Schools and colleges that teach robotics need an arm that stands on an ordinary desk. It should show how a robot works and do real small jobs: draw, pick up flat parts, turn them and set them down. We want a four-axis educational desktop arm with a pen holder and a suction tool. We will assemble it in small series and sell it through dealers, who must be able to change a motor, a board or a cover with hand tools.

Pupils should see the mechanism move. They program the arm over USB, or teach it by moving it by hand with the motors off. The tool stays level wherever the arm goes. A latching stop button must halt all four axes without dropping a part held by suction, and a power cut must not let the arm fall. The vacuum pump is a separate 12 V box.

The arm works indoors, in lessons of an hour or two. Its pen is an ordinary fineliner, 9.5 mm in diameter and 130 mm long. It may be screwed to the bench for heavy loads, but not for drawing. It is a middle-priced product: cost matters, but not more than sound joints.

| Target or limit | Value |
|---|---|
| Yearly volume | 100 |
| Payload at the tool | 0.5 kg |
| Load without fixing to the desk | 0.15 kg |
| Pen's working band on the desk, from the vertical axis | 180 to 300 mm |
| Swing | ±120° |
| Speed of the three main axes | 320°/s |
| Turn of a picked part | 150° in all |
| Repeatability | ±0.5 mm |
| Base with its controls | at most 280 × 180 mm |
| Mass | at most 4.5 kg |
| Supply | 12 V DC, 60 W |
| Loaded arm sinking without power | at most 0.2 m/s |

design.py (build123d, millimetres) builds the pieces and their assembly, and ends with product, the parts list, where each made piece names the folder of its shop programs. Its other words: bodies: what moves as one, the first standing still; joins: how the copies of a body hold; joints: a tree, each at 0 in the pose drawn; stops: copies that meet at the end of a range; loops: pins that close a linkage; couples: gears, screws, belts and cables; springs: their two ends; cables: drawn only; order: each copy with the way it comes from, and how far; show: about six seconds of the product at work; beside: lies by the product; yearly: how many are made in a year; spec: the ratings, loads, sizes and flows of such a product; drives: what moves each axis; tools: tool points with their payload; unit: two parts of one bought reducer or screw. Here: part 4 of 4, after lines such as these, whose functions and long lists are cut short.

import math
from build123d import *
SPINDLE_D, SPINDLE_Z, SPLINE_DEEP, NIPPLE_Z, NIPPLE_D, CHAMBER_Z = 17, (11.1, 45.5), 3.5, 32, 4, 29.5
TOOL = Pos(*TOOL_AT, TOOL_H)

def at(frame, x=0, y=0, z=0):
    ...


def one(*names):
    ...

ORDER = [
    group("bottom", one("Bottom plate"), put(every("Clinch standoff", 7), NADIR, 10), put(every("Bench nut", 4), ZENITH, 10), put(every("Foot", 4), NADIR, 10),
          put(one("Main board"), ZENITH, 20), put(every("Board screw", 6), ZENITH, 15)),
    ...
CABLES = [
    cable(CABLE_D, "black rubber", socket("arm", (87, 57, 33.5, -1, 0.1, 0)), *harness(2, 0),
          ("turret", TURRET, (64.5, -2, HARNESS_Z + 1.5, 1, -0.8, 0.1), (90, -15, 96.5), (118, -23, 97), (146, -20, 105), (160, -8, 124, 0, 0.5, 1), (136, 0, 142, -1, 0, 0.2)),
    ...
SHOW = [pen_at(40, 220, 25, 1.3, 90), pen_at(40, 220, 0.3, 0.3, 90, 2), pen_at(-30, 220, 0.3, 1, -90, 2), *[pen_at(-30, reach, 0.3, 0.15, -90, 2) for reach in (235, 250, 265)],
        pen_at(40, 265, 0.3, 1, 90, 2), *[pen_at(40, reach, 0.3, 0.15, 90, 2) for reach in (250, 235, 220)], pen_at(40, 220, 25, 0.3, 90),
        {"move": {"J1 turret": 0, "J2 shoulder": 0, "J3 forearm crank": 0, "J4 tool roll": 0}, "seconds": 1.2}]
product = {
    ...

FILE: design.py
    # Rails: 12 V from a 6.5 A desktop adapter, through an 8 A socket, the 5 A main fuse and the rocker switch; VM is that rail behind the stop button (5 A).
    #   Ahead of the stop: 5 V, 2 A for the logic, and 3.3 V, 0.8 A from it. Behind the stop: the servo's own 5 V, 1 A. So the stop cuts all four drives.
    # J1, J2, J3 motors: VM, one DRV8825 module each in the fan's stream (2.2 A peak), four-core leads.
    # Two relays on VM drop out with the stop, the rocker or the supply, and short the windings of J2 and J3. That brakes with up to 1.5 N m at the joint,
    #   so that the loaded arm sinks at about 0.1 m/s and doesn't fall. The steppers have no holding brakes.
    #   The relays' 5 V coils lie behind a zener diode, so that the voltage of a back-driven motor can't hold them in.
    # J4 servo: its 5 V and the controller's pulse output, by its three-core lead: from the rear socket while the tool is parked,
    #   and through the nine-core arm cable and the tool board's three-way socket while it is on the wrist.
    # Laser: VM through a 1.5 A fuse and a switched return, by the arm cable (2 A contacts, wired pin to pin) and the tool board's four-way JST PH,
    #   which takes no motor's plug; a resistor holds its pulse line low while the controller starts.
    # Rear sockets: heater (VM, 3 A fuse, switched return, 10 A contacts), extruder (a fourth module), thermistor (an analogue input), and the pump box,
    #   whose pump and valve take 12 V through a 1.5 A fuse ahead of the stop, so that the cup keeps its load. Hose and leads lie in the clips on the arm's far side.
    # Gripper, laser, printing head and the pump box with its valve and hose are separate accessories; their sockets stand empty
    # Teaching by hand: J1's ring encoder (3.3 V, own lead, 0.02 degrees a count) counts from the home switch (5 V, own lead) with the motors off too;
    #   tilt sensors on upper arm (own lead) and tool board (arm cable) give J2 and J3 by I2C. Teach button: arm cable.
    # Fan: 12 V, own lead. Stop button and rocker switch: two wires each.
    # On the main board only the four motors share a plug, and they share its pin-out: sensors and fan take JST PH with 2 to 5 ways, the rocker Mini-Fit, the stop button a three-way JST VH.
    "cables": CABLES,
    "order": ORDER,
    "beside": one("Tool housing"),
    "show": SHOW,
    # The air's 0.6 bar is a vacuum, below ambient
    "spec": {"grams": 3465, "volts": 12, "watts": 60, "loads": [{"on": "Pen bracket-1", "newtons": 4.9}],
             "flows": [{"of": "air", "bar": 0.6, "in": at(TOOL, z=SPINDLE_Z[1] + 9), "out": at(TOOL, 15, 0, NIPPLE_Z), "bore": 2}]},
}
